**Six-axis robot arm for small workshops**

**Who it is for**
- Small factories that load machines, move parts and do light welding.
- We are a specialist maker and sell through dealers, whose fitters install and repair the arm with ordinary tools.

**What it must do**
- Carry 6 kg at the tool, with the load's centre up to 100 mm off the tool face, and 10 kg more at the elbow.
- Reach 1460 mm from the vertical axis to the wrist centre.
- Swing at least 300° about its base.
- Turn at 120°/s or more in the three main axes and 330°/s in the wrist, and get there within 0.25 s.
- Repeat a position within ±0.1 mm.

**What it must fit**
- Floor-mounted, within 500 × 600 mm at the floor, sockets included.
- At most 200 kg, lifted by a workshop crane.
- Tools bolt to the ISO 9409-1-40-4-M6 hole pattern and centre in its 25 mm recess.
- 230 V single-phase supply, 16 A, from a separate cabinet.
- 6 bar tool air through a 6 mm tube, available at the elbow.

**Surroundings and safety**
- Dust and coolant spray: IP54.
- The arm holds its pose when power fails.
- If control is lost at full speed, each of the three main axes is stopped mechanically.
- It knows its position after weeks without power.

**Service**
- Wearing parts can be changed on site, without taking the arm's main joints apart.

**Business**
- 400 a year.
- Works cost up to €9,000 without the cabinet.

**Design reasoning**

**Where the reach goes, and what it weighs on**

I number the axes J1 to J6 from the floor. J2 stands 170 mm ahead of J1, the upper arm is 600 mm, and the forearm runs 670 mm along an axis 165 mm above J3. That gives 170 + 600 + √(165² + 670²) = 1460 mm. The 165 mm offset lets the J4 drive sit in a box above the J3 barrel: 88 mm of barrel and 70 mm of box need 158.

J2 has the hardest work. I allow 18 kg for the upper arm, 29 kg at the elbow with its extra load, 8.5 kg for the forearm, 3 kg for the wrist, and 6 kg held 100 mm off the flange. With everything level, that is about 45 kg m × 9.81 = 440 N m. Starting J2 and J3 together in 0.2 s adds about 800, so J2 needs some 1250 N m. A 1.5 kW motor on a 171:1 cycloidal reducer gives 4.78 × 171 × 0.8 = 653.9 N m continuously. The controller holds its peak to 1500, and the reducer bears 1960. A spring balancer would relieve the 440, but the motor already carries it, so a balancer would only add cost.

I could keep the J3 motor at the shoulder and drive the elbow through rods. That takes 9.4 kg of motor and reducer off the elbow and saves J2 9.4 × 0.6 × 9.81 = 55 N m. The rods and their bearings cost more than that is worth. J3 gets a 750 W motor and 164:1, for 313 N m continuous and 612 peak. Its forearm and load ask about 110 N m standing still.

J1 must swing about 60 kg m² up to 140°/s in 0.2 s, which takes 60 × 12.2 = 730 N m. A 750 W motor at 164:1 gives 940 at peak.

The six motors add up to 3350 W, against 230 × 16 = 3680 from the socket. They won't all run at full power together. Each has a brake to hold the arm when power fails. J2's must hold 440 / 171 = 2.6 N m, a rating still to be specified.

**A way through for the cables**

A motor on the J1 axis would be simplest, but the cables need that place. A dress pack outside the arm would catch on fixtures. So the J1 reducer is hollow and its motor stands 75 mm behind the axis, driving through 20 and 80 teeth of module 1.5. Twelve motor leads, air and earth rise through a 40 mm bush. Eight of the leads, with air and earth, pass J2 and J3 in two short conduits on the axes and run inside the arm between them. Four leads and an earth go on through J4 and lie in a loose helix in the forearm, which takes up ±210°. At J5 three flat ribbons wind like a clock spring.

**A slim wrist with little to spare**

The J5 and J6 motors could sit behind the elbow, with shafts running forward. That needs nested shafts through J4 and bevel gears in the wrist, and moving one 0.7 kg motor back by 0.7 m saves J2 only about 5 N m. I put J5's motor in the root of the fork, with a belt to a 100:1 strain-wave unit, and J6's in the wrist itself.

- J4 holds 15 N m with the wrist bent, and has 31 continuous and 93 peak.
- J5 holds the same 15 N m with 23 continuous. When J1, J2 and J3 start together I estimate 64 N m, against 69 from the drive and 70 in the reducer. This is the tightest drive in the arm. If J5 starts too, the load adds 6 × 0.225² × 33 = 10, and 74 is too much. Ramps of 0.25 s make it 15 + 59 × 0.8 = 62, so the controller must be set to them.
- J6 only spins the load about itself, about 0.06 kg m² × 48 rad/s² = 3 N m, and has 12.8.

That same start tilts the forearm with an estimated 400 N m, while the J4 reducer's own bearing allows 258. A larger reducer would swell the elbow and add weight at 600 mm. I add a thin crossed-roller bearing, 100 × 116 × 8, in the housing's nose. Two stiff bearings on one shaft would fight each other, so a shim behind the hub is ground to the gap that the fitter measures.

On the far side of J5 a plain sealed bearing slides on its journal, so the reducer alone locates the wrist sideways.

**What a runaway axis hits**

At J1 a lug meets a 20 mm steel pin that is meant to bend. It takes 170 J within about 2° and is then knocked out and renewed. A buffer big enough for that energy would cost swing.

J2 and J3 meet polyurethane buffers, 50 and 40 mm across. I estimate 22 and 10 kN. The beam is solid from side to side where three of them strike, and a finger on the elbow hub meets the fourth. If the whole J2 blow, 22 kN × 0.225 m = 4.95 kN m, bent the arm at its 159 × 62 mm waist, it would make about 51 MPa.

**Castings for four hundred arms**

Dies would have to be paid back by 400 castings a year, and welded housings would need far more fitting. Sand castings with cores give closed, stiff shapes from cheap patterns. They ask for draft, walls of about 7 mm in the main housings and 3 mm of stock on most machined faces.

Base and turntable are iron, where weight does no harm. Above the shoulder I use aluminium A356. The cost aim makes me leave out heat treatment, so it yields at 85 MPa. The J2 screws therefore pull on heavy washers: 40 kN over 564 mm² is 71 MPa. Eight of them hold 8 × 40 × 0.12 × 48 = 1840 N m by friction. But a torque wrench may leave only 40 / 1.6 = 25 kN, which holds 1150, under the controller's 1500, so the joint needs a diamond-coated shim. So does J3's, which may hold only 580 against 612.

Round parts are turned and flat covers laser-cut. Motors, reducers, bearings, belts and connectors are bought.

The foot could be 500 mm wide, but 412 is enough. A J2 overrun tips it with up to 22 kN × 0.225 m = 5 kN m, and the most loaded M16 floor bolt then sees about 5.7 kN, when the arm tips the foot over a corner; class 8.8 yields at 100.

**Building it, and getting back in**

The J1 reducer goes into the turntable, and that onto the base. Then follow the J1 motor, J2 drive, upper arm, elbow and J4 gearing. The wrist is built on the bench and screwed to the forearm tube. Looms are drawn in by their small plugs before the clips close.

For service the harness parts at couplers in turntable, elbow and wrist. The J4 belt's tension is read through a side window, the belt is set and changed from the rear of the elbow, and all stop buffers are changed from outside. Two cells behind a hatch keep the encoders' turn counts. Each feeds them through its own diode on the board, so that one holds while the other is changed.

**Against the brief**

- Payload: to be tested. The drives cover my estimates, J5 with only 7 N m to spare, at 0.25 s ramps.
- Reach: met, 1460 mm. Base swing: met, 340°.
- Speed and ramp: to be tested. The gearing is laid out for at least 140°/s and 375°/s, but at the brief's speeds every motor except J6's runs above its rated 3000 rpm, J5's at 5080. Their torque there must be read off the makers' curves.
- Repeatability: to be tested. The J1 gears have 0.16 mm of backlash, which is 0.16 / 60 / 41 × 1460 = 0.095 mm at the wrist after a reversal. At the tool face it is 0.103, and the reducers' lost motion has yet to be added.
- Floor space: met, 412 × 533 mm with sockets. Mass: estimated at 160 kg, to be weighed. Two M10 threads take lifting eyes for the crane, good for 2 × 170 = 340 kg at up to 45°.
- Tool pattern and recess: met. The outside is 63 mm, because the output screws' counterbores reach 55.5 across, so tools that centre on the standard's 50 mm step don't fit.
- Supply: to be tested with drive losses. The 3680 is in VA, so the rectifiers' power factor must be worked in, and corrected if need be. Air at the elbow: met, by 6 mm tube.
- IP54: missed at the floor plate, the rest to be tested. The wrist covers have screws up to 146 mm apart; if they leak, more must go between. The floor plate's 8 mm weep holes admit IP5X's 1 mm wire and need filtered drain plugs.
- Holding on power failure, and the stops: to be tested. The J1 pin is spent after one full-speed hit.
- Position memory: the cells' life is to be tested. Only their board is in the model yet, without cells, holders or diodes.
- Service: met for belts, buffers, cells, looms and the J1 shaft seal; missed for the reducers' own lip seals. Pressed in from below, the J1 seal would come out only with the turntable and its reducer off. So its seat opens upward, and the seal lifts out through the turntable's lid opening, though the loom, the air tube, their bracket and the sleeve's upper bush must first be taken out of its way. Only its press fit holds it against the grease, so the J1 grease outlet must be opened before greasing. The lip seals have no cheap cure, so I ask the buyer: may they be changed at an overhaul, with the joint apart? Ordinary tools won't do for a new J4 reducer or bearing, whose shims are ground: dealers need graded ones. Cable life is to be tested, since J1 twists its loom about 360° a metre each way.
- Cost: not costed; quotes must be summed against the €9,000 before release. As-cast alloy, sand patterns, sheet covers and the missing balancer serve it.

design.py (build123d, millimetres) builds the pieces and their assembly, and ends with product, the parts list, where each made piece names the folder of its shop programs. Its other words: bodies: what moves as one, the first standing still; joins: how the copies of a body hold; joints: a tree, each at 0 in the pose drawn; couples: gears, screws, belts and cables; cables: drawn only; order: each copy with the way it comes from, and how far; show: about six seconds of the product at work; stands: false if it is held, hung or bolted down; mounted: what a wall, door or bench holds; carries: the load of its use; yearly: how many are made in a year; spec: the ratings, loads, sizes and flows of such a product; drives: what moves each axis; tools: tool points with their payload. Part 1 of 5:

FILE: design.py
"""Six-axis industrial robot arm: 6 kg payload, 1460 mm reach, all drives enclosed."""
import math
from dataclasses import dataclass, replace
from functools import cache

from build123d import *


PITCH = {3: 0.5, 4: 0.7, 5: 0.8, 6: 1, 8: 1.25, 10: 1.5, 12: 1.75}
CLEARANCE = {3: 3.4, 4: 4.5, 5: 5.5, 6: 6.6, 8: 9, 10: 11, 12: 13.5}
HEAD = {3: 5.5, 4: 7, 5: 8.5, 6: 10, 8: 13, 10: 16, 12: 18}  # ISO 4762
KEY = {3: 2.5, 4: 3, 5: 4, 6: 5, 8: 6, 10: 8, 12: 10}
STOCK, THIN_STOCK = 3, 2  # left on castings for machining
DRAFT, COVER_DRAFT, BLEND = 1.2, 2, 4  # cast walls lean off the parting
LEAD = 0.6  # lead-in chamfer of seats and spigots
EDGE_BREAK = 0.5  # on the open edges of the castings' machined faces
PLAY, WIDE_PLAY = 0.04, 0.08  # off the diameter of a spigot, under and over 80
GASKET, GASKET_GAP = 1, 0.8  # as cut, and as squeezed
WASHER = {10: (10.5, 25, 4), 12: (13, 30, 6)}  # DIN 7349: at 28 and 40 kN a screw they press 71 MPa into the arm, which yields at 85 as cast


def ring(pcd, count, start=0):
    return tuple(polar(pcd / 2, start + 360 * k / count) for k in range(count))


def polar(radius, angle):
    return radius * math.cos(math.radians(angle)), radius * math.sin(math.radians(angle))


def grid(xs, ys):
    return tuple((x, y) for x in xs for y in ys)


@dataclass(frozen=True)
class Bolts:
    """Cap screws along z at the spots: their thread starts at the level "face", and their heads bear "grip" further on, toward "way"."""
    d: int
    length: int
    spots: tuple
    face: float
    grip: float
    way: int = 1
    through: float = 0  # thickness of a wall that is tapped right through

    @property
    def head(self):
        return self.face + self.way * self.grip

    @property
    def depth(self):
        return self.through or self.length - self.grip + math.ceil(1.5 * PITCH[self.d])

    @property
    def drilled(self):
        return self.through or self.depth + 2 * PITCH[self.d]


@dataclass(frozen=True)
class Dowel:
    """A pin along z that stands half its length to each side of the level "face". A diamond pin's head enters a hole of "head" across."""
    d: int
    length: int
    spot: tuple
    face: float
    head: int = 0


@dataclass(frozen=True)
class Seal:
    """An O-ring in a recess under the level "face"; what is bolted on from the side "way" squeezes it by a fifth."""
    bore: int
    cord: float
    face: float
    way: int = 1
    spot: tuple = (0, 0)

    @property
    def recess(self):
        return self.bore + 2 * self.cord + 1

    @property
    def floor(self):
        return self.face - self.way * 0.8 * self.cord


@dataclass(frozen=True)
class Notch:
    """A round-ended notch in a rim, which runs from the level "face" toward "way"."""
    radius: float
    angle: float
    face: float
    way: int
    width: int = 6
    length: int = 6


@dataclass(frozen=True)
class Buffer:
    """Catalogue sizes of a round polyurethane buffer, 90 Shore A, on a steel plate with a stud."""
    d: int
    height: int
    stud: Bolts
    grams: int


@dataclass(frozen=True)
class Bracket:
    """An angle of sheet. Its foot lies on z = 0 and ends at x = 0; the corners (y, z) of its leg run from one end of the bend to the other."""
    foot: float
    leg: tuple
    holes: tuple


@dataclass(frozen=True)
class Servo:
    """Catalogue sizes of an AC servo with brake and encoder."""
    flange: int
    plate: int
    pilot: int
    spigot: float
    pcd: int
    screw: int
    length: int
    shaft: int
    reach: int
    grams: int


@dataclass(frozen=True)
class Reducer:
    """Catalogue sizes of a reducer. Levels run along z from the output's face, past the case's nose and its flange, to its tail."""
    output_d: int
    nose_d: int
    flange_d: int
    tail_d: int
    input_d: int
    output: float
    nose: float
    front: float
    back: float
    tail: float
    ratio: int
    grams: int


# Axes and links
SHOULDER_AHEAD, SHOULDER_HEIGHT = 170, 487
ARM_LENGTH, ARM_LEAN = 600, 41.5
ELBOW_OFFSET, FOREARM_LENGTH = 165, 670
ELBOW_BACK, ELBOW_RISE = polar(ARM_LENGTH, 90 - ARM_LEAN)
SHOULDER = Plane((0, -SHOULDER_AHEAD, SHOULDER_HEIGHT), x_dir=(0, 1, 0), z_dir=(1, 0, 0))  # z along J2, toward the motor
AT_J2 = Location(SHOULDER)
AT_ARM = AT_J2 * Rot(Z=90 - ARM_LEAN)  # x along the arm, y to its front
ARM_TIP = Plane((ARM_LENGTH, 0, 0))
AT_ELBOW = Pos(0, ELBOW_BACK - SHOULDER_AHEAD, SHOULDER_HEIGHT + ELBOW_RISE)
AT_J3 = AT_ELBOW * Location(Plane.YZ)
FORE = Plane((0, 0, ELBOW_OFFSET), x_dir=(1, 0, 0), z_dir=(0, -1, 0))  # z along J4, forward from the elbow
AT_J4 = AT_ELBOW * Location(FORE)
AT_WRIST = AT_ELBOW * Pos(0, -FOREARM_LENGTH, ELBOW_OFFSET)
AT_J5 = AT_WRIST * Location(Plane.YZ)
ROOT = Plane((0, FOREARM_LENGTH, 0), x_dir=(1, 0, 0), z_dir=(0, -1, 0))  # J4's levels, seen from the wrist centre

# Motors, reducers and gearing
SERVO_1500 = Servo(100, 10, 95, 3, 115, 8, 183, 19, 55, 5600)
SERVO_750 = Servo(80, 8, 70, 3, 90, 6, 150, 19, 35, 3100)
SERVO_150 = Servo(40, 5, 30, 2.5, 46, 4, 130, 8, 25, 800)
SERVO_100 = Servo(40, 5, 30, 2.5, 46, 4, 120, 8, 25, 700)
SHAFT_FLAT, PLUG_GRIP, PLUG_NOSE = 0.5, 8, 6
KEY_WIDTH, KEY_PROUD = 6, 2.5  # DIN 6885, for a 19 mm shaft
J1 = Reducer(150, 182, 222, 182, 72, 140, 146, 186, 210, 226, 41, 14600)
J2 = Reducer(140, 160, 189, 160, 30, -118, -110, -102, -80, -44, 171, 9300)  # RV-80N frame, 784 N m rated
J3 = Reducer(118, 136, 159, 136, 30, -118, -110, -104, -86, -52.5, 164, 6300)  # RV-42N frame, 412 N m rated
J4 = Reducer(84, 92, 110, 88, 38, 146, 140, 133, 122, 102, 50, 1450)
J5 = Reducer(56, 63, 79, 56, 14, 37, 41.5, 53, 67, 69, 100, 680)
J6 = Reducer(56, 63, 79, 56, 18, -106.5, -101.5, -90, -76, -72.5, 50, 680)
ORING_CORD, ORING_GROOVE, ORING_DEPTH, ORING_AT = 2, 2.8, 1.6, 6
MODULE, PINION_TEETH, GEAR_TEETH, BACKLASH = 1.5, 20, 80, 0.08
J1_MOTOR_BACK = MODULE * (PINION_TEETH + GEAR_TEETH) / 2
GEAR_SEAT, GEAR_WIDTH, GEAR_BORE, GEAR_FLANGE = 232, 14, 60, 88
J1_MOTOR_FACE, J2_MOTOR_FACE, J3_MOTOR_FACE, J4_MOTOR_FACE, J5_MOTOR_FACE, J6_MOTOR_FACE = 297, -18, -28, 68, 55, -65
PINION_END, PINION_WIDTH, PINION_NECK, PINION_HUB, PINION_SHOULDER, PINION_TOP = 231, 16, 25, 32, 260, 293
BELT_PITCH, BELT_WIDTH, BELT_BACK, BELT_LINE = 3, 9, 1.2, 0.38  # HTD 3M
GROOVE_D, GROOVE_DEPTH, GROOVE_TIP, PULLEY_WIDTH, PULLEY_FLANGE, PULLEY_HUB, PULLEY_HUB_D = 1.9, 1.28, 0.3, 10, 1, 6, 20
BELT_OUT, INPUT_PULLEY_WIDTH = 22, 11  # from a motor's face to the middle of its belt
J4_TEETH, J4_CENTRES, J4_BELT_AT, J4_PULLEY_BORE, J4_PULLEY_HUB = (32, 52), 50.1, J4_MOTOR_FACE + BELT_OUT, 36, 5  # belt 228
J5_TEETH, J5_CENTRES, J5_BELT_AT, J5_PULLEY_BORE = (26, 24), 130.5, J5_MOTOR_FACE + BELT_OUT, 8  # belt 336
J1_HOLLOW, J4_HOLLOW, SET_SCREW, SEAL_LEAD = 54, 29, (3, 5), 0.3

# Grease enters each cycloidal reducer at its carrier and leaves behind its tail
GREASE_D, HUB_PORT, NIPPLE_HOLE, NIPPLE_AF, NIPPLE_D, NIPPLE_HEIGHT = 10, (0, 31), 10.5, 11, 6.5, 8  # DIN 71412
J2_OUTLET_AT, J3_OUTLET_AT, OUTLET_BEHIND, OUTLET_THREAD = 25, -65, 1.5, 14
J1_INLET, J1_OUTLET, UNION_THREAD, UNION_AF, UNION_HEIGHT, HOSE_D = polar(45, 112.5), (-52, 62), 8, 11, 18, 6

# The looms
LEADS = {(1, 1): 8, (1, -1): 5, (2, 1): 9.5, (2, -1): 5, (3, 1): 8, (3, -1): 5, (4, 1): 5.5, (4, -1): 5, (5, 1): 5.5, (5, -1): 5, (6, 1): 5.5, (6, -1): 5, "air": 6, "earth": 3.5}  # (axis, 1 power or -1 encoder): diameter
CLIP_WIDTH, CLIP_WALL, CLIP_EAR, CLIP_NECK, BOSS_D = 12, 2.5, 2, 7, 18  # DIN 3016 clips; each rubber liner closes on its bundle
BASE_CLIP, ARM_CLIP, WRIST_CLIP = 26, 20, 13
BASE_LAY = dict(zip(LEADS, ((8.5, 3), (5.7, 8.8), (1.9, -8), (8.8, -5.8), (-8.9, -1.3), (-5.9, -8.6), (-8.7, 5.4), (-2.6, -2.4), (-4.7, 9.1), (-3.6, 2.9), (0.7, 10.2), (0.9, 5), (2.4, -0.3), (11, -2.2))))
ARM_LAY = dict(zip(list(LEADS)[4:], ((-0.2, -6), (6.1, -4.4), (-6.4, -3.4), (-7.3, 1.7), (-2.2, 0.4), (3, -0.4), (-4.2, 5.9), (0.8, 7.5), (5.4, 4.5), (8.1, 0.1))))
WRIST_LAY = {(5, 1): (-2, 3.2), (5, -1): (2.9, 2.8), (6, 1): (-2.1, -3.2), (6, -1): (3.1, -2.2), "earth": (-4.8, 0)}
BASE_CLIP_BACK, BASE_RUN, BASE_DROP, SLACK_TOP, ARM_RUN = 110, 50, 195, 152, (-30, -152)
COUPLER_PITCH, COUPLER_LENGTH, COUPLER_BLOCK, COUPLER_EAR = 10, 36, 16, 3
TUB_WAYS, ELBOW_WAYS, CHEEK_WAYS = (4, 2), (2, 2), (2, 1)  # columns and rows of a coupler
ANGLE_THICK, LUG_LENGTH, LUG_RISE = 3, 16, 2.2
LEG = Plane.YZ.offset(ANGLE_THICK)  # the outer face of a bracket's leg
TUB_BRACKET = Bracket(24, ((-86, 0), (-86, 150, 5), (50, 150, 5), (50, 120, 5), (-10, 120, 5), (-42, 80, 5), (-42, 0)), grid((-14,), (-73, -55)))
ELBOW_BRACKET = Bracket(15, ((-8, 0), (-8, 100, 5), (28, 100, 5), (28, 0)), grid((-9,), (1, 19)))
FORK_BRACKET = Bracket(15, ((-6, 0), (-6, 34, 5), (24, 34, 5), (24, 0)), grid((-9,), (1, 17)))
TUB_BRACKET_SEAT, TUB_BOSS, TUB_BOSS_AT, TUB_CLIP_UP, TUB_COUPLER, WRIST_CLIP_OUT, ELBOW_COUPLER = 294, 48, (-64, 30), 136, (-58, 108), 25, (10, 86)
FORK_LUG, FORK_LUG_THICK = (30, 32, 4, (29, 9)), 12
FOREARM_COIL, FOREARM_COIL_R, FOREARM_TURNS = (177, 408), 24, 2
RIBBON, RIBBON_AT, RIBBON_CLIP_AT, CHEEK_COUPLER = 1.7, -70.5, (52, -14), (88, -14)  # three flat cables, up to 10.2 wide, stand on edge
# Their clip is a flat one: a wedge, screwed home, closes two rubber pads 0.2 into each side of the stack, and the coil leaves over a jaw as round as the spool
JAW_LENGTH, JAW_HEIGHT, JAW_WIDTH, JAW_FLOOR, JAW_FLARE, JAW_BACK = 12, 12, 9, 1, 48, 24
WEDGE_FOOT, WEDGE_ANGLE, WEDGE_HOLE, GRIP_PAD, GRIP_SQUEEZE = 9, 15, 4.2, (12, 10, 1), 0.2
JAW_GAP = 3 * RIBBON + 2 * (GRIP_PAD[2] - GRIP_SQUEEZE)
COIL_R, COIL_START, COIL_TURNS = (16.5, 38.5), 30, 1.75  # it winds up to 2.4 turns and out to 1.6


def rise(clip):
    """From a clip's seat to the middle of its bundle."""
    return clip / 2 + CLIP_WALL


def ears(ways, at=(0, 0)):
    return tuple((at[0] + side * (ways[0] * COUPLER_PITCH / 2 + 3.5), at[1]) for side in (-1, 1))


# Base
FOOT, FOOT_CORNER, FOOT_THICK, FOOT_EDGE = 412, 60, 20, 5
RELIEF, RELIEF_DEPTH = 110, 4  # under the middle of each side, so that the foot stands on its corners
ANCHOR_NEAR, ANCHOR_FAR, ANCHOR_D, ANCHOR_SPOT = 131.5, 171.5, 17.5, 34  # M16 floor bolts on ISO 7089 washers
ANCHORS = grid((-ANCHOR_NEAR, ANCHOR_NEAR), (-ANCHOR_FAR, ANCHOR_FAR)) + grid((-ANCHOR_FAR, ANCHOR_FAR), (-ANCHOR_NEAR, ANCHOR_NEAR))
DRUM_R, DRUM_TOP, DRUM_BLEND, IRON_WALL = 177, 250, 10, 7
DRUM_PLUG, DRUM_PLUG_LEVEL, DRUM_PLUG_ANGLES = 6, 90, (14, 242)
BOX_WIDTH, BOX_FLOOR, BOX_TOP, BOX_REAR, BOX_EDGE = 208, 12, 243, 288, 8
BOX_MOUTH, BOX_MOUTH_LOW, BOX_MOUTH_HIGH, BOX_RIM = 166, 32, 222, 14
DECK_LOW, DECK_HIGH, DECK_UNDER, DECK_PAD, DECK_PAD_D, DECK_UNDER_D = 125, 137, 120, 144, 170, 146
FLOOR_MOUTH, FLOOR_PLATE_D, FLOOR_RECESS, FLOOR_PLATE = 304, 330, 7, 2
DRUM_WINDOW, UPSTAND_R, UPSTAND_TOP, UPSTAND_WALL, UPSTAND_RAMP = 130, 170, 258, 6, 9  # the upstand runs inside the turntable's skirt and keeps water out
WEEP_D, DECK_WEEPS, FLOOR_WEEPS = 8, (135, 195), grid((-140, 140), (0,))  # what still gets in runs out under the foot
TOOLING_D, TOOLING_PLUG, DECK_TOOLING = 8, 10, ring(280, 4, 45)  # base and upper arm are screwed down for machining through holes that are then tapped and plugged
REAR = Plane((0, 0, 0), x_dir=(-1, 0, 0), z_dir=(0, 1, 0))  # z to the rear, y up
PANEL_WIDTH, PANEL_HEIGHT, PANEL_THICK, PANEL_MIDDLE = 197, 226, 5, 127
PANEL_FACE = BOX_REAR + GASKET_GAP + PANEL_THICK
HATCH, HATCH_THICK, HATCH_WINDOW = (136, 90), 3, (114, 68)  # for changing the cells
HATCH_FACE = PANEL_FACE + GASKET_GAP + HATCH_THICK
POWER_SOCKET, ENCODER_SOCKET, SOCKET_LEVEL = (-50, 113, 103, 86), (50, 93, 83, 65), 76  # Han 16B and 10B bulkhead housings: place, flange, holes, cut-out
SOCKET_WIDTH, SOCKET_HOLES, SOCKET_CUTOUT, SOCKET_FLANGE, SOCKET_HEIGHT, SOCKET_INSERT = 43, 32, 35, 5, 29, 18
AIR_STUB, AIR_AF, COUPLING = 18, 17, (18, 40)
BOARD_SIZE, BOARD_THICK, BOARD_LEVEL, BOARD_HOLES, BOARD_POST = (110, 64), 1.6, 180, (102, 56), 12
BOARD_CORNER, BOARD_HOLE, BOARD_PLUG = 2, 3.2, -27
CELL_ROWS, CELL_PLUS, HOLDER_HOLE, HOLDER_HOLES = (17, -4), -26, 2.64, ((2.75, 6), (49.23, -6))  # Keystone 2460 AA holders
AIR_INLET, GREASE_INLET, EARTH_SPOT, AIR_THREAD, AIR_PITCH, POST_HOLE = (0, 114), (0, 86), (0, 44), 14, 1, 4.2
# The J1 stop is a pin that bends in its well: 730 N m on a 28 mm lever stop the 170 J of a full-speed overrun within 2 degrees. It is set with retaining compound, and is then knocked out and renewed
STOP_BACK, STOP_D, STOP_NECK, STOP_SLEEVE, STOP_WELL, STOP_KNOCK = 193, 20, 14, 18, 28, 8
STOP_FOOT, STOP_SEAT, STOP_SHOULDER, STOP_BOSS, STOP_BOSS_LOW = 185, 225, 249, 48, 177
SLEEVE_D, SLEEVE_BORE, SLEEVE_FLANGE, SLEEVE_LIP, SLEEVE_TOP, SLEEVE_BUSH = 50, 44, 76, 6, 296, (40, 52, 2, 30)  # bush: bore, flange, lip, length
SEAL_D, SEAL_GRIP, SEAL_WIDTH, SEAL_FLOOR = 65, 0.3, 8, 284  # shaft seal 50 x 65 x 8, pressed in from above, so that it can be changed with the turntable in its place

# Turntable
DISC_LOW, DISC_TOP, DISC_EDGE, DISC_UNDER, DISC_RIM, DISC_BLEND = 251, 292, 4, 281, 9, 5
J1_BOSS_R, CHAMBER_TOP, PINION_POCKET, J1_PAD = 113, 278, 48, 82
LUG_WIDTH, LUG_REACH, LUG_TOP = 40, 203, 279
BARREL_R, BARREL_END, CAP_SEAM, CAP_FLANGE, CAP_MOUTH_R = 106, -113, 90, 14, 88
BARREL_WINDOW, BARREL_WINDOW_AT = (76, 80, 12, (0, 24)), -34  # for the J2 leads
PEDESTAL_R, PEDESTAL_LEFT, PEDESTAL_RIGHT, PEDESTAL_TOP = 160, -104, 87, 499
TUB_LEFT, TUB_RIGHT, TUB_FRONT, TUB_R, TUB_FOOT_R, TUB_CORNER, TUB_LEAN = -103, 123, -45, 174, 166, 26, 5
TUB_SLOPE, TUB_RIM = 19.5, 507
LID_PLANE = Plane((0, TUB_FRONT, TUB_RIM), x_dir=(1, 0, 0), z_dir=(0, math.sin(math.radians(TUB_SLOPE)), math.cos(math.radians(TUB_SLOPE))))
LID_SKIRT, LID_HEIGHT, LID_CHAMFER, COVER_WALL, POST_D = 5, 24, 20, 4.5, 20
PAD_FACE, PAD_FRONT, PAD_REAR, PAD_TOP = 136, -14, 60, 396
TUB_GLAND, TUB_GLAND_FACE, GLAND_PAD, SIDE_PAD, TUB_OUTLET = (0, 345), -112, 60, (-112, 104), (92, 364)
EYES, EYE_BOSS, EYE_SEAT = grid((-80, 60), (-63,)), 26, 540  # for two DIN 580 M10 eye bolts, collar 25 and ring 45 across, which stand astride and above the centre of mass with J2 at +25
# The J2 stop: a steel block with a buffer for each end, which a solid striker in the arm meets 3 to 4 degrees past the range. A full-speed overrun, 215 J with the rotor, presses a buffer in by 20 mm with 22 kN
BLOCK_FRONT, BLOCK_REAR, BLOCK_LOW, BLOCK_TOP, BLOCK_LEAN, BLOCK_THICK = -97, 85, 300, 350, 30, 70
BLOCK_GAP, BLOCK_BRIDGE, BLOCK_WALL, BLOCK_PAD = 52, 18, 20, (22, 90)  # the gap leaves room for the gland; the pad thickens the tub's wall under the rear screws
J2_BUFFER, BUFFER_AT, BUFFER_BACK, BUFFER_UP = Buffer(50, 50, Bolts(10, 12, ((0, 0),), 0, 0), 155), -155, 55, 29
BUFFER_SEATS = (Plane((BUFFER_BACK, BLOCK_TOP, BUFFER_AT), z_dir=(0, 1, 0)),
                Plane(Vector(BLOCK_FRONT, BLOCK_LOW, BUFFER_AT) + Vector(polar(BUFFER_UP, 90 - BLOCK_LEAN)), z_dir=polar(1, 180 - BLOCK_LEAN)))
LOBE, LOBE_R, LOBE_HOLLOW = (58, -108), 48, 14
CAP_STRAIGHT, CAP_DEPTH, CAP_CONE, CAP_EARS = 55, 90, 34, 10
SCALLOP, CAP_SCALLOP, ELBOW_SCALLOP = 7.5, ((24, 4), (29, 6)), ((15, 7), (32, 14))  # from a screw to its trough's floor; width and corner at the ear and at the top
CAP_SCREW_R, CAP_SCREW_ANGLES = 96, (60, 180, 235, 345)

# Upper arm: x along it, y to its front, z as J2's levels
HUB_FACE, HUB_PARTING, HUB_WEB, HUB_EDGE, LIGHT_WALL = -114, -152, -134, 12, 7
SHOULDER_HUB, ELBOW_HUB = (108, -215, 150), (89, -192, 120)  # radius, outer face, and the mouth
BEAM_INNER, BEAM_EDGE = -122, 13
BEAM_ROWS = ((15, 102, -93, -210), (110, 92, -92, -200), (210, 72, -94, -187), (310, 65, -94, -184), (410, 75, -90, -187), (500, 88, -81, -189), (590, 85, -77, -189))  # along, front, rear, outer face
PORTS, PORT_D, PLUG_D, PLUG_HEAD = ((176, -4), (393, -10)), 50, 56, 2
ARM_TOOLING, TOOLING_PAD, TOOLING_FACE = tuple((x + side * 16, y) for x, y in PORTS for side in (-1, 1)), (56, 24, 10), -195  # on two pads opposite the ports
HUB_COVER, HUB_COVER_LAP, HUB_COVER_SPIGOT = 4, 13, 5
CONDUIT_D, CONDUIT_BORE, CONDUIT_BEND, CONDUIT_GROOVE, CONDUIT_CATCH = 34.5, 29, 50, (4, 7), 0.5  # corrugation
GLAND_THREAD, GLAND_PITCH, GLAND_BORE, GLAND_AF, GLAND_HEIGHT, GLAND_COLLAR, GLAND_STUB = 36, 1.5, 29, 44, 13, 4, 9
SWIVEL_D, SWIVEL_RIB = 38, 40.5  # the turning ring in a swivel gland
# Where a stop buffer strikes, the beam's wall is a solid bar from side to side: along, half its length, and its inner face
STRIKERS, STRIKER_RAMP = ((115, 30, 65), (225, 30, -68), (480, 22, -62)), 30
# The J3 stop: a buffer for each end, met 3 to 4 degrees past the range. A full-speed overrun, 60 J with the rotor, presses one in by 12 mm with 10 kN. Both are changed from outside
J3_RANGE, OVERRUN, J3_BUFFER = (-145, 25), 3, Buffer(40, 40, Bolts(8, 12, ((0, 0),), 0, 0), 80)
# One stands on a steel dog, which is screwed against a shoulder on a horn of the elbow box, and meets the beam
DOG_AT, DOG_TURN, DOG_SIZE, DOG_LENGTH, DOG_SEAT, DOG_SHOULDER, DOG_BUFFER_AT = (76, 152), 22, 40, 60, -113, 6, -152
HORN_FRONT, HORN_BACK, HORN_LEAN, HORN_BLEND, HORN_FOOT = -4, 54, 30, 16, ((74, 99, 4), (96.5, 99, 4), (96.5, 232, 4), (21, 232, 8))
# A buttress ties the horn to the barrel, and behind FRAME_FRONT the box's roof and left side are as thick as its rim
BUTTRESS, BUTTRESS_FACE, FRAME_FRONT, FRAME_LEG = ((10, 60), (70, 20), (82, 120), (82, 150), (50, 150), (10, 115, 8)), -78, 4, 46
AT_DOG = Pos(*DOG_AT) * Rot(Z=DOG_TURN)
HORN, DOG_BUFFER_SEAT = Plane(Location(Plane.YZ) * AT_DOG), Plane((0, 0, DOG_BUFFER_AT), z_dir=(0, -1, 0))
# The other stands on a ledge behind the elbow barrel, and meets a finger on the arm's hub
LEDGE_BUFFER_AT, LEDGE_REACH, LEDGE_THICK, LEDGE_END, LEDGE_SEAT, LEDGE_CORNER = (109, -96), 131, 27, -62, (82, -74), 7
LEDGE = Plane((LEDGE_BUFFER_AT[1], LEDGE_BUFFER_AT[0], -J3_BUFFER.height))
FINGER_R, FINGER_THICK, FINGER_ROOT, FINGER_TIP, FINGER_GUSSET = (93, 126), 36, -172, -81, 24
FINGER = Plane(Location(ARM_TIP) * Rot(Z=J3_RANGE[1] + OVERRUN - 90 + ARM_LEAN))

# Elbow housing, about the J3 axis
ELBOW_R, ELBOW_SEAM, ELBOW_MOUTH_R = 88, 74, 71
ELBOW_CAP_R, ELBOW_CAP_BAND, ELBOW_CAP_STRAIGHT, ELBOW_CAP_DEPTH, ELBOW_CAP_END_R, ELBOW_CAP_EARS = 87, 19, 47, 64, 70, 24
ELBOW_CAP_WAIST, ELBOW_CAP_CONE_R = 84, 81
CASE_HALF, CASE_HIGH, CASE_CHAMFER, CASE_REAR, CASE_RIM, CASE_MOUTH = 69, 70, 15, -94, 14, 108
NOSE_R, NOSE_FACE, NOSE_ROOT, NOSE_SLOPE, NOSE_WALL = 66, 146, 143, 37, 108
NECK_HALF, NECK_CHAMFER, NECK_FOOT, NECK_HEAD, NECK_TOP, NECK_BLEND = 52, 14, (-86, 80), (-112, 85), 100, 6
TOP_PADS, TOP_PAD, TOP_PAD_FACE, TOP_PAD_CORNER = (-92, 10), (110, 20), 240, 8
CASE_GLAND, CASE_GLAND_FACE, CASE_GLAND_PAD = (18, ELBOW_OFFSET), -71, 52
WINDOW_AT, WINDOW, WINDOW_LAP, WINDOW_COVER = (-60, ELBOW_OFFSET), (80, 70), 10, 3  # for the J4 belt and the loom's clip
REAR_COVER, REAR_SEAT = 5, (CASE_MOUTH + 50, CASE_MOUTH + 50, 39)
REAR_FACE = CASE_REAR - GASKET_GAP - REAR_COVER
BRACKET_X, BRACKET_REACH, BRACKET_WIDTH, BRACKET_FOOT, BRACKET_THICK, BRACKET_EYE, BRACKET_DROP = 56, 67, 22, 46, 5, 9, 4
BRACKET_EYE_IN, BRACKET_HOLES = 24, (-38, -22)
AIR_OUTLET = (45, -30)
MOTOR_PLATE, SLOT_TRAVEL, STANDOFF_AF = 4, 3, 8

# Forearm, in J4's levels
ROLL_FLANGE_END, ROLL_SPIGOT, ROLL_SPIGOT_D = 166, 3, 86
# A second crossed-roller bearing, RA10008UU, shares the forearm's tilting moment with the one in the J4 reducer. The shim behind the hub is ground to the gauged gap, so that neither pushes the other
ROLL_BEARING_D, ROLL_BEARING_BORE, ROLL_BEARING_WIDTH, ROLL_BEARING_RACE, ROLL_BEARING_AT, ROLL_BEARING_LIP = 116, 100, 8, 105, 141, 110
ROLL_FLANGE_D, ROLL_HUB_END, ROLL_HUB_SHOULDER, ROLL_HUB_PILOT, ROLL_HUB_BORE, ROLL_SHIM, ROLL_GAP = 125, 155, 3, 90, 30, 1, 1
ROLL_BEARING_END = ROLL_BEARING_AT + ROLL_BEARING_WIDTH
# Its rings come up to 0.12 under their width. The shim in front of the hub is ground 0.03 under the gauged gap, so that the roll flange nips the inner ring
ROLL_SHIM_D, ROLL_SHIM_PLAY, ROLL_SHIM_RECESS = J4.output_d - 2, 0.4, 0.6
RETAINER_GAP = 0.3  # the retainer stands clear of the nose and bears on the outer ring alone; its screws are tightened crosswise to 0.6 N m
TUBE_D, TUBE_BORE, TUBE_FLANGE_D, TUBE_FLANGE, TUBE_END, TUBE_BLEND, TUBE_PCD = 96, 82, 130, 12, 448, 3, 113
FORK_FLANGE_D = 124
LINER_D, LINER_BORE, LINER_FLANGE, LINER_LIP, LINER_END = 26, 22, 46, 4, 70

# Wrist, about its centre
WRIST_R, WRIST_HALF, WRIST_WALL = 58, 45.5, 5
CHEEK_GAP, CHEEK_RIGHT, CHEEK_LEFT, CHEEK_LENGTH, CHEEK_WAIST, CHEEK_TAIL = 47, 63, -77, 190, 48, 46
BRIDGE, FORK_CONE, FORK_BORE = 100, (118, 44), 70
POCKET_R, POCKET_HALF, POCKET_END, LEFT_FLOOR, RIGHT_FLOOR = 42, 33, 176, -64, J5_MOTOR_FACE
MOTOR_WINDOW, J5_PLATE = (107, 168, 22), (62, 64)
BELT_COVER_FLANGE, CHEEK_COVER, BELT_COVER_WALL = 4, 3, 3.5
BELT_STEPS = ((45, 31, 186, 14), (38, 24, 182, 25))  # radius, half width and length at the foot; height
BELT_STEP_LEAN, BELT_RAMP, BELT_STEP_BLENDS = 14, (143, 180), (2, 1.5)
REDUCER_RELIEF, PULLEY_RELIEF = (J5.flange_d + 2, 11, (0, 0)), (33, 20.5, (J5_CENTRES, 0))  # milled inside the belt cover, over the reducer's screws and the motor pulley's travel: diameter, depth, place
TURRET, TURRET_TOP, TURRET_CORNER, WRIST_LID, WRIST_LID_INSET, WRIST_LID_BEVEL = (72, 80), 64, 5, 9, 2, 3
WRIST_NECK_D, WRIST_NECK_END, WRIST_NECK_BORE = 83, -72, 62
J5_WEB, BEARING_D, BEARING_BORE, BEARING_WIDTH, BEARING_RACE, BEARING_BOSS = 29, 47, 35, 7, 38.5, 17  # sealed bearing 61807
PRESSURE_RING = (41.6, 17, 3)
BEARING_SEAT, BEARING_JOURNAL, BEARING_FLOAT = BEARING_D - 0.02, BEARING_BORE - 0.02, 0.5  # N7 and g6: the inner ring slides, and the J5 reducer alone locates the wrist along its axis
TRUNNION_SEAT, TRUNNION_FLANGE, TRUNNION_PILOT, TRUNNION_BORE = -56, 68, 48, 29
SPOOL_D, SPOOL_BORE, SPOOL_SEAT, SPOOL_PLAY, SPOOL_COLLAR, SPOOL_END, WRIST_WAY = 28, 16, 44, 0.3, (-38, -31), -76.5, 42  # the play lets the acetal swell when warm
SPOOL_SLOT, SPOOL_SLOT_END, SPOOL_LIP, SPOOL_TIP, SPOOL_RIB = 5, -65, 6, 1, 12
INPUT_D, INPUT_BORE, INPUT_WIDTH, INPUT_RACE, INPUT_PLAY = 19, 10, 5, 13, 0.2  # two bearings 6800 carry the J5 wave generator against the belt's pull
INPUT_CAP_FLANGE, INPUT_CAP_TOP, INPUT_CAP_D, INPUT_CAP_PILOT, INPUT_CAP_FOOT, INPUT_CAP_BORE = 2.5, 71, 61, 28, 65.5, 16
INPUT_BEARINGS = (J5.output - INPUT_WIDTH, INPUT_CAP_TOP - 1 - INPUT_PLAY - INPUT_WIDTH)
WRIST_EARTH, WRIST_EARTH_SEAT, WRIST_EARTH_BOSS = (6, -28), 48, 12
TOOL_D, TOOL_TOP, TOOL_FACE = 63, -102, -125
TOOL_RECESS, TOOL_RECESS_DEPTH, TOOL_PIN = 25, 6, 6  # holes and recess of ISO 9409-1-40-4-M6: tools centre in the 25 H7 recess

J2_ZERO, J3_ZERO, J4_ZERO, J5_ZERO, J5_ZERO_D, J5_ZERO_DEPTH = 250, 270, 10, polar(51, 270), 5, 4
J1_NOTCHES = Notch(176.5, 180, DRUM_TOP, -1), Notch(176.5, 180, DISC_LOW, 1)
J2_NOTCHES = Notch(105.5, J2_ZERO, BARREL_END, 1), Notch(105.5, J2_ZERO - 90 + ARM_LEAN, HUB_FACE, -1)
J3_NOTCHES = Notch(86, J3_ZERO, BARREL_END, 1), Notch(86, J3_ZERO - 90 + ARM_LEAN, HUB_FACE, -1)
J4_NOTCHES = Notch(65.5, J4_ZERO, ROLL_FLANGE_END - ROLL_GAP, -1, 3, 12), Notch(65.5, J4_ZERO, ROLL_FLANGE_END, 1, 3, 12)
J6_NOTCHES = Notch(42, 145, WRIST_NECK_END, 1), Notch(32.5, 145, TOOL_FACE, 1)

FLOOR_BOLTS = Bolts(4, 8, ring(318, 6), FLOOR_RECESS, FLOOR_PLATE, -1)
PANEL_BOLTS = Bolts(5, 14, grid((-91, 91), (PANEL_MIDDLE - 92, PANEL_MIDDLE, PANEL_MIDDLE + 92)), BOX_REAR, GASKET_GAP + PANEL_THICK)
HATCH_BOLTS = Bolts(4, 8, grid((-62, 62), (BOARD_LEVEL - 39, BOARD_LEVEL + 39)), PANEL_FACE, GASKET_GAP + HATCH_THICK, through=PANEL_THICK)
SOCKET_BOLTS = Bolts(4, 10, tuple((at + x * SOCKET_HOLES / 2, SOCKET_LEVEL + y * pitch / 2) for at, _, pitch, _ in (POWER_SOCKET, ENCODER_SOCKET) for x, y in grid((-1, 1), (-1, 1))), PANEL_FACE, SOCKET_FLANGE, through=PANEL_THICK)
BOARD_SPOTS = tuple((x * BOARD_HOLES[0] / 2, BOARD_LEVEL + y * BOARD_HOLES[1] / 2) for x, y in grid((-1, 1), (-1, 1)))
BOARD_BOLTS = Bolts(3, 8, BOARD_SPOTS, HATCH_FACE - BOARD_POST, BOARD_THICK, -1)
BASE_CLIP_BOLTS = Bolts(5, 10, ((-rise(BASE_CLIP) - CLIP_NECK, BASE_CLIP_BACK),), BASE_RUN + rise(BASE_CLIP), CLIP_EAR, -1)
TUB_CLIP_BOLTS = Bolts(5, 8, ((rise(BASE_CLIP) + CLIP_NECK, TUB_CLIP_UP),), 0, CLIP_EAR, through=ANGLE_THICK)
ARM_CLIP_BOLTS = Bolts(5, 10, grid([x for x, _ in PORTS], (ARM_RUN[0] + rise(ARM_CLIP) + CLIP_NECK,)), ARM_RUN[1] - rise(ARM_CLIP), CLIP_EAR)
WRIST_CLIP_BOLTS = Bolts(5, 8, ((rise(WRIST_CLIP) + CLIP_NECK, WRIST_CLIP_OUT),), 0, CLIP_EAR, through=ANGLE_THICK)
RIBBON_CLIP_BOLTS = Bolts(3, 16, grid(RIBBON_CLIP_AT[:1], [RIBBON_CLIP_AT[1] + y for y in (-(JAW_GAP + JAW_WIDTH) / 2, JAW_BACK - JAW_WIDTH / 2)]), LEFT_FLOOR, JAW_HEIGHT - 3.5, -1)
WEDGE_BOLTS = replace(RIBBON_CLIP_BOLTS, spots=((RIBBON_CLIP_AT[0], RIBBON_CLIP_AT[1] + (JAW_GAP + WEDGE_FOOT) / 2),))
SPOOL_BOLTS = Bolts(3, 20, ((0, 0),), SPOOL_SEAT / 2, 12)  # it stands radially in a rib of the wrist, and both keys and holds the spool
TUB_COUPLER_BOLTS = Bolts(3, 8, ears(TUB_WAYS, TUB_COUPLER), 0, COUPLER_EAR, through=ANGLE_THICK)
ELBOW_COUPLER_BOLTS = Bolts(3, 8, ears(ELBOW_WAYS, ELBOW_COUPLER), 0, COUPLER_EAR, through=ANGLE_THICK)
CHEEK_COUPLER_BOLTS = Bolts(3, 8, tuple(spot[::-1] for spot in ears(CHEEK_WAYS, CHEEK_COUPLER[::-1])), LEFT_FLOOR, COUPLER_EAR, -1)
TUB_BRACKET_BOLTS = Bolts(5, 10, tuple((y, rise(BASE_CLIP) + ANGLE_THICK - x) for x, y in TUB_BRACKET.holes), TUB_BRACKET_SEAT, ANGLE_THICK)
ELBOW_BRACKET_BOLTS = Bolts(4, 8, tuple((rise(WRIST_CLIP) + ANGLE_THICK - x, y) for x, y in ELBOW_BRACKET.holes), J4_MOTOR_FACE, ANGLE_THICK, -1, MOTOR_PLATE)
FORK_BRACKET_BOLTS = Bolts(4, 10, tuple((rise(WRIST_CLIP) + ANGLE_THICK - x, y) for x, y in FORK_BRACKET.holes), TUBE_END - ROLL_SPIGOT, ANGLE_THICK, -1, FORK_LUG_THICK)
PANEL_EARTH_BOLTS = Bolts(5, 6, (EARTH_SPOT,), PANEL_FACE - PANEL_THICK, 1, -1, PANEL_THICK)
BASE_EARTH_BOLTS = Bolts(5, 8, grid((50, 36), (BASE_CLIP_BACK,)), BASE_CLIP_BOLTS.face, 1, -1)
TUB_EARTH_BOLTS = Bolts(5, 6, ((42, 130), (-62, 20)), 0, 1, through=ANGLE_THICK)
ARM_EARTH_BOLTS = Bolts(5, 8, grid((-26, ARM_LENGTH + 26), (0,)), HUB_WEB, 1, -1)
ELBOW_EARTH_BOLTS = Bolts(5, 6, grid((-27,), (-6, 6)), J4_MOTOR_FACE, 1, -1, MOTOR_PLATE)
FORK_EARTH_BOLTS = Bolts(5, 8, ((72, 25), (92, 12)), LEFT_FLOOR, 1, -1)
WRIST_EARTH_BOLTS = Bolts(5, 8, (WRIST_EARTH,), WRIST_EARTH_SEAT, 1)
BLOCK_BOLTS = Bolts(10, 90, grid((-56, -36, 38, 72), (314, 339)), TUB_GLAND_FACE, BLOCK_THICK, -1, BLOCK_WALL)
EYE_BOLTS = Bolts(10, 17, EYES, EYE_SEAT, 0)
SLEEVE_BOLTS = Bolts(5, 16, ring(64, 4, 45), DECK_UNDER, SLEEVE_LIP, -1)
J1_OUT_BOLTS = Bolts(10, 35, ring(120, 8), J1.output, J1.output - DECK_UNDER, -1)
J1_CASE_BOLTS = Bolts(10, 40, ring(204, 8, 22.5), J1.back, J1.back - J1.front, -1)
GEAR_BOLTS = Bolts(5, 20, ring(76, 6), GEAR_SEAT, GEAR_WIDTH)
PAD_BOLTS = Bolts(8, 8, grid((44,), (350, 380)), PAD_FACE, 0)
PAD_SCREW_BOLTS = Bolts(6, 8, ((-2, 384),), PAD_FACE, 0)
TUB_SCREW_BOLTS = Bolts(6, 8, ((6, 423),), TUB_RIGHT + 1, 0, through=IRON_WALL)
J2_CASE_BOLTS = Bolts(8, 35, ring(175, 16), J2.back, J2.back - J2.front, -1)
J2_OUT_BOLTS = Bolts(12, 40, ring(96, 8, 22.5), J2.output, J2.output - HUB_WEB + WASHER[12][2], -1)
J3_CASE_BOLTS = Bolts(6, 30, ring(148, 16), J3.back, J3.back - J3.front, -1)
DOG_BOLTS = Bolts(8, 80, grid((-11, 11), (12,)), DOG_SEAT, DOG_LENGTH, -1)
J3_OUT_BOLTS = Bolts(10, 35, ring(92, 6), J3.output, J3.output - HUB_WEB + WASHER[10][2], -1)
CAP_BOLTS = Bolts(5, 16, tuple(polar(CAP_SCREW_R, a) for a in CAP_SCREW_ANGLES), CAP_SEAM, CAP_EARS - THIN_STOCK)
LID_BOLTS = Bolts(5, 16, ((-70, 11), (50, 11), (-70, 203), (52, 213)), 0, 7)
SHOULDER_COVER_BOLTS = Bolts(5, 12, ring(SHOULDER_HUB[2] + 14, 6), SHOULDER_HUB[1], HUB_COVER, -1)
ELBOW_COVER_BOLTS = Bolts(5, 12, ring(ELBOW_HUB[2] + 14, 6), ELBOW_HUB[1], HUB_COVER, -1)
ELBOW_CAP_BOLTS = Bolts(5, 30, ring(155, 3, 60), ELBOW_SEAM, ELBOW_CAP_EARS - THIN_STOCK)
TOP_PAD_BOLTS = Bolts(6, 8, grid((-44, 44), TOP_PADS), TOP_PAD_FACE, 0)
REAR_BOLTS = Bolts(4, 14, grid((-61, 61), (-42, 42)) + grid((0,), (-62, 62)), CASE_REAR, GASKET_GAP + REAR_COVER, -1)
BRACKET_BOLTS = Bolts(4, 10, grid([BRACKET_X + x for x in BRACKET_HOLES], (-BRACKET_DROP,)), REAR_FACE, BRACKET_THICK, -1, REAR_COVER)
J4_CASE_BOLTS = Bolts(4, 20, ring(101, 12, 15), J4.back, J4.front - J4.back)
J4_OUT_BOLTS = Bolts(5, 30, ring(66, 8), J4.output, ROLL_FLANGE_END + ROLL_SPIGOT - J4.output)
RETAINER_BOLTS = Bolts(3, 12, ring(122, 16), NOSE_FACE, 4.5)
J4_PLATE_BOLTS = Bolts(4, 12, grid((-33, 33), (-19, 19)), J4_MOTOR_FACE + MOTOR_PLATE, MOTOR_PLATE, -1)
STANDOFF_STUDS = Bolts(4, 8, J4_PLATE_BOLTS.spots, J4.tail, 0, -1)
WINDOW_BOLTS = Bolts(4, 10, grid(*[(at - (size + WINDOW_LAP) / 2, at + (size + WINDOW_LAP) / 2) for at, size in zip(WINDOW_AT, WINDOW)]), CASE_GLAND_FACE, WINDOW_COVER, -1, LIGHT_WALL - 1 - CASE_HALF - CASE_GLAND_FACE)
LINER_BOLTS = Bolts(3, 10, ring(37, 3, 90), ROLL_FLANGE_END + ROLL_SPIGOT, LINER_LIP)
TUBE_BOLTS = Bolts(6, 22, ring(TUBE_PCD, 12), ROLL_FLANGE_END, TUBE_FLANGE, through=ROLL_FLANGE_END - ROLL_HUB_END)
FORK_BOLTS = Bolts(6, 22, ring(TUBE_PCD, 12), TUBE_END, TUBE_FLANGE, -1)
J5_CASE_BOLTS = Bolts(4, 22, ring(71, 8), J5.front, J5.back - J5.front + INPUT_CAP_FLANGE, through=J5.front - CHEEK_GAP)  # the belt passes between their heads
J5_OUT_BOLTS = Bolts(5, 20, ring(30, 6), J5.output, J5.output - J5_WEB + PRESSURE_RING[2], -1)
J5_PLATE_BOLTS = Bolts(4, 12, grid((J5_CENTRES - 19, J5_CENTRES + 27), (-27, 27)), J5_MOTOR_FACE, MOTOR_PLATE, through=J5_MOTOR_FACE - CHEEK_GAP)
TRUNNION_BOLTS = Bolts(4, 12, ring(58, 4, 45), TRUNNION_SEAT, 3.5, -1, -CHEEK_GAP - TRUNNION_SEAT)
JACKING_BOLTS = Bolts(4, 12, ring(58, 2), LEFT_FLOOR, 0, -1, TRUNNION_SEAT - LEFT_FLOOR)
COVER_SPOTS = ((-50.5, 0), (90, -40), (90, 40), (182, -39), (182, 39))
BELT_COVER_BOLTS = Bolts(4, 12, COVER_SPOTS, CHEEK_RIGHT, GASKET_GAP + BELT_COVER_FLANGE - 0.5)
CHEEK_COVER_BOLTS = Bolts(4, 12, COVER_SPOTS, CHEEK_LEFT, GASKET_GAP + CHEEK_COVER, -1)
WRIST_LID_BOLTS = Bolts(3, 10, grid((-28, 28), (-32, 32)), TURRET_TOP, 4)
J6_CASE_BOLTS = Bolts(4, 25, ring(71, 12, 10), WRIST_NECK_END, WRIST_NECK_END - J6.front, -1)
J6_OUT_BOLTS = Bolts(4, 20, ring(48, 8, 22.5), J6.output, 13, -1)
TOOL_BOLTS = Bolts(6, 10, ring(40, 4), TOOL_FACE, 0, -1)
TOOL_DOWEL = Dowel(TOOL_PIN, 14, polar(20, 45), TOOL_FACE)

# At each reducer's output a diamond pin, pressed up to its shoulder into the piece that is screwed to it, only sets the angle: the lands of its head bear across the radius, and give 0.1 each way along it
DIAMOND_LAND, DIAMOND_FLANK, DIAMOND_GRIP, DIAMOND_END = 0.2, 30, 0.02, 0.5  # width of a land as a share of the diameter; lean of the flanks; p6 on the shank; room beyond the head
J1_DOWEL = Dowel(8, 20, polar(60, 22.5), J1.output, 10)
J2_DOWEL = Dowel(8, 16, polar(48, 0), J2.output, 10)
J3_DOWEL = Dowel(6, 16, polar(46, 30), J3.output, 8)
J4_DOWEL = Dowel(5, 24, polar(33, 22.5), J4.output + 4, 6)
J5_DOWEL = Dowel(4, 10, polar(22, 30), J5.output, 5)
J6_DOWEL = Dowel(4, 10, polar(24, 225), J6.output, 5)
TUBE_DOWEL = Dowel(5, 12, polar(TUBE_PCD / 2, 105), ROLL_FLANGE_END)
FORK_DOWEL = Dowel(5, 12, polar(TUBE_PCD / 2, 105), TUBE_END)

# O-rings that keep the cycloidal reducers' grease from the screw holes and the motors' rooms
SLEEVE_SEAL, J1_OUT_SEAL, HUB_SEAL = Seal(SLEEVE_D, 2, DECK_UNDER, -1), Seal(98, 2, J1.output), Seal(72, 2, J2.output)
J1_MOTOR_SEAL = Seal(SERVO_750.pilot, 1.5, J1_MOTOR_FACE, spot=(0, J1_MOTOR_BACK))
J2_MOTOR_SEAL, J3_MOTOR_SEAL = Seal(SERVO_1500.pilot, 1.5, J2_MOTOR_FACE), Seal(SERVO_750.pilot, 1.5, J3_MOTOR_FACE)


def motor_bolts(servo, length, face, centre=(0, 0), way=1, through=0):
    return Bolts(servo.screw, length, tuple((centre[0] + x, centre[1] + y) for x, y in ring(servo.pcd, 4, 45)), face, servo.plate, way, through)


J1_MOTOR_BOLTS = motor_bolts(SERVO_750, 18, J1_MOTOR_FACE, (0, J1_MOTOR_BACK))
J2_MOTOR_BOLTS = motor_bolts(SERVO_1500, 22, J2_MOTOR_FACE)
J3_MOTOR_BOLTS = motor_bolts(SERVO_750, 18, J3_MOTOR_FACE)
J4_MOTOR_BOLTS = motor_bolts(SERVO_150, 10, J4_MOTOR_FACE, (0, -J4_CENTRES), -1, MOTOR_PLATE)
J5_MOTOR_BOLTS = motor_bolts(SERVO_100, 10, J5_MOTOR_FACE, (J5_CENTRES, 0), -1, MOTOR_PLATE)
J6_MOTOR_BOLTS = motor_bolts(SERVO_100, 12, J6_MOTOR_FACE, through=J6_MOTOR_FACE - J6.tail)
PINION_BOLTS = Bolts(6, 35, ((0, J1_MOTOR_BACK),), J1_MOTOR_FACE - SERVO_750.reach, 25, -1)
J2_INPUT_BOLTS = Bolts(6, 35, ((0, 0),), J2_MOTOR_FACE - SERVO_1500.reach, 25, -1)
J3_INPUT_BOLTS = Bolts(6, 35, ((0, 0),), J3_MOTOR_FACE - SERVO_750.reach, 25, -1)
J6_INPUT_BOLTS = Bolts(3, 8, ((0, 0),), J6_MOTOR_FACE - SERVO_100.reach, 3, -1)


# Features that many pieces share

CUT = Mode.SUBTRACT
UP = (Align.CENTER, Align.CENTER, Align.MIN)


def slope(height, angle=DRAFT):
    return abs(height) * math.tan(math.radians(angle))


def discs(d, a, b, spots=((0, 0),), on=Plane.XY, mode=Mode.ADD):
    """Cylinders from level a to level b of a plane."""
    with Locations(*[Location(on) * Pos(x, y, min(a, b)) for x, y in spots]):
        Cylinder(d / 2, abs(b - a), align=UP, mode=mode)


def block(xs, ys, zs, on=Plane.XY, mode=Mode.ADD):
    with Locations(Location(on) * Pos(min(xs), min(ys), min(zs))):
        Box(*(abs(b - a) for a, b in (xs, ys, zs)), align=Align.MIN, mode=mode)


def lay(sketch, level=0, on=Plane.XY):
    return sketch.moved(Location(on) * Pos(0, 0, level))


def prism(sketch, a, b, on=Plane.XY, taper=0, mode=Mode.ADD):
    """A sketch extruded from level a to level b; it narrows toward b."""
    extrude(lay(sketch, a, on), amount=abs(b - a), dir=on.z_dir * math.copysign(1, b - a), taper=taper, mode=mode)


def outline(points):
    """A polygon; a third number rounds that corner."""
    with BuildSketch() as sketch:
        corners = [p[:2] for p in points]
        if sum(a[0] * b[1] - a[1] * b[0] for a, b in zip(corners, corners[1:] + corners[:1])) < 0:
            corners.reverse()
        Polygon(*corners, align=None)
        for x, y, radius in (p for p in points if len(p) > 2):
            fillet(sketch.vertices().sort_by_distance((x, y, 0))[0], radius)
    return sketch.sketch


def rounded(width, height, radius, at=(0, 0)):
    with BuildSketch() as sketch, Locations(at):
        RectangleRounded(width, height, radius)
    return sketch.sketch


def spin(section, on=Plane.XY, mode=Mode.ADD):
    """A section of (radius, level) points, revolved about the plane's normal."""
    revolve(outline(section).moved(Location(on) * Location(Plane.XZ)), Axis(on.origin, on.z_dir), mode=mode)


def broken(section, lead=LEAD):
    """The section with a chamfer on each outside corner; the third number of a point is its own chamfer."""
    turn = lambda a, b, c: (b[0] - a[0]) * (c[1] - b[1]) - (b[1] - a[1]) * (c[0] - b[0])
    trios = list(zip(section[-1:] + section[:-1], section, section[1:] + section[:1]))
    sense, points = sum(a[0] * b[1] - a[1] * b[0] for a, b, _ in trios), []
    for a, b, c in trios:
        size = b[2] if len(b) > 2 else lead
        if b[0] and size and turn(a, b, c) * sense > 0:
            points += [tuple(b[k] + (p[k] - b[k]) * size / math.dist(p[:2], b[:2]) for k in (0, 1)) for p in (a, c)]
        else:
            points.append(b[:2])
    return points


def seat(d, mouth, floor, on=Plane.XY, at=(0, 0), lead=LEAD):
    """A bore with its lead-in."""
    way = math.copysign(lead, floor - mouth)
    section = [(0, mouth), (d / 2 + lead, mouth), (d / 2, mouth + way), (d / 2, floor), (0, floor)]
    spin(section, Plane(Location(on) * Pos(*at)), CUT)


def recess(seal, on=Plane.XY):
    discs(seal.recess, seal.face, seal.floor, (seal.spot,), on, CUT)


def sealed_seat(seal, floor, on=Plane.XY):
    """A pilot's bore with the recess for the O-ring round it."""
    recess(seal, on)
    seat(seal.bore, seal.floor, floor, on, seal.spot, SEAL_LEAD)


def holes(bolts, on=Plane.XY, a=None, b=None):
    discs(CLEARANCE[bolts.d], bolts.face if a is None else a, bolts.head if b is None else b, bolts.spots, on, CUT)


def threads(bolts, on=Plane.XY):
    discs(bolts.d, bolts.face, bolts.face - bolts.way * bolts.depth, bolts.spots, on, CUT)
    if not bolts.through:
        discs(bolts.d - PITCH[bolts.d], bolts.face, bolts.face - bolts.way * bolts.drilled, bolts.spots, on, CUT)


def pin_hole(dowel, way, on=Plane.XY):
    discs(dowel.d, dowel.face, dowel.face + way * (dowel.length / 2 + 1), (dowel.spot,), on, CUT)


def notch(mark, on=Plane.XY):
    slot = rounded(4 * mark.width, mark.width, mark.width / 2 - 0.01, (mark.radius + 1.5 * mark.width, 0))
    prism(slot.moved(Rot(Z=mark.angle)), mark.face - mark.way, mark.face + mark.way * mark.length, on, mode=CUT)


def radial(angle, level, on=Plane.XY):
    """A plane whose normal points away from the axis of "on"."""
    return Plane(Location(on) * Rot(Z=angle) * Pos(Z=level) * Location(Plane.YZ))


def between(x, y, a, b):
    """The point on the way from a to b at the share x / y."""
    return tuple(p + (q - p) * x / y for p, q in zip(a, b))


# Base

BASE_BOSSES, DRUM_END, STOP_SPOT = BASE_CLIP_BOLTS.spots + BASE_EARTH_BOLTS.spots, UPSTAND_TOP + STOCK, ((0, STOP_BACK),)
DRUM_PLUGS = [radial(angle, DRUM_PLUG_LEVEL).offset(DRUM_R + slope(DRUM_TOP - DRUM_PLUG_LEVEL)) for angle in DRUM_PLUG_ANGLES]


@cache
def base_outside():
    with BuildPart() as part:
        foot = rounded(FOOT, FOOT, FOOT_CORNER)
        prism(foot, BOX_FLOOR, FOOT_THICK, taper=COVER_DRAFT)
        fillet(part.edges().group_by(Axis.Z)[-1], FOOT_EDGE)
        prism(foot, BOX_FLOOR, -STOCK, taper=COVER_DRAFT)
        low = DRUM_R + slope(DRUM_TOP - FOOT_THICK)
        spin([(0, BOX_FLOOR), (low + DRUM_BLEND + 2, BOX_FLOOR), (low + DRUM_BLEND + 2, FOOT_THICK), (low, FOOT_THICK, DRUM_BLEND), (DRUM_R - slope(STOCK), DRUM_TOP + STOCK),
              (UPSTAND_R + STOCK, DRUM_TOP + STOCK, 2), (UPSTAND_R + STOCK - slope(UPSTAND_TOP - DRUM_TOP), DRUM_END), (0, DRUM_END)])
        prism(box_section(), 0, BOX_REAR + STOCK, REAR)
    return part.part


def box_section(grow=0):
    """The connector box seen from the rear; its sides lean in."""
    foot, top = BOX_WIDTH / 2 + grow, BOX_TOP + grow
    eaves = foot - slope(top - BOX_FLOOR)
    return outline([(-foot, BOX_FLOOR), (foot, BOX_FLOOR), (eaves, top, BOX_EDGE), (-eaves, top, BOX_EDGE)])


@cache
def base_room():
    # The hollow of drum and box, with the deck for the J1 reducer
    low, half = DRUM_R + slope(DRUM_TOP - FOOT_THICK), BOX_WIDTH / 2 - IRON_WALL
    inner = lambda z: DRUM_R + slope(DRUM_TOP - z) - IRON_WALL
    with BuildPart() as part:
        prism(rounded(2 * half, 2 * (BOX_REAR - BOX_RIM), BOX_EDGE), FOOT_THICK, BOX_TOP - IRON_WALL, taper=DRAFT)
        prism(rounded(2 * half, 2 * (BOX_REAR - BOX_RIM), BOX_EDGE), FOOT_THICK, FOOT_THICK + 1)
        block((-FOOT, FOOT), (-FOOT, 0), (0, DRUM_TOP), mode=CUT)
        spin([(0, 0), (low, 0), (low, FOOT_THICK), (DRUM_R, DRUM_TOP + STOCK), (0, DRUM_TOP + STOCK)], mode=CUT)
        prism(rounded(STOP_BOSS, 2 * STOP_BOSS, STOP_BOSS / 2 - 1, (0, STOP_BACK - STOP_BOSS / 2)), STOP_BOSS_LOW, BOX_TOP, mode=CUT)
        prism(rounded(BOX_MOUTH, BOX_MOUTH_HIGH - BOX_MOUTH_LOW, BOX_EDGE, (0, PANEL_MIDDLE)), BOX_REAR - 3 * BOX_RIM, BOX_REAR + STOCK, REAR)
        bore, pad, under = SLEEVE_D / 2 - STOCK, DECK_PAD_D / 2, DECK_UNDER_D / 2
        spin([(0, -STOCK), (FLOOR_MOUTH / 2, -STOCK), (FLOOR_MOUTH / 2, FOOT_THICK), (inner(FOOT_THICK), FOOT_THICK, 5), (inner(DECK_LOW), DECK_LOW, 5),
              (under, DECK_LOW, 3), (under, DECK_UNDER - STOCK), (bore, DECK_UNDER - STOCK), (bore, J1.output + STOCK), (J1.output_d / 2 - STOCK, J1.output + STOCK),
              (J1.output_d / 2 - STOCK, DECK_PAD + STOCK), (pad, DECK_PAD + STOCK), (pad, DECK_HIGH, 3), (inner(DECK_HIGH), DECK_HIGH, 5), (inner(DRUM_TOP), DRUM_TOP - UPSTAND_RAMP),
              (UPSTAND_R - UPSTAND_WALL, DRUM_TOP), (UPSTAND_R - UPSTAND_WALL, DRUM_END), (0, DRUM_END)])
        prism(rounded(DRUM_WINDOW, DECK_UNDER - BOX_MOUTH_LOW, BOX_EDGE, (0, (DECK_UNDER + BOX_MOUTH_LOW) / 2 - 2)), DECK_PAD_D / 2, STOP_BACK, REAR)
        discs(BOSS_D, BASE_CLIP_BOLTS.face - STOCK, DECK_LOW + 1, BASE_BOSSES, mode=CUT)
    return part.part
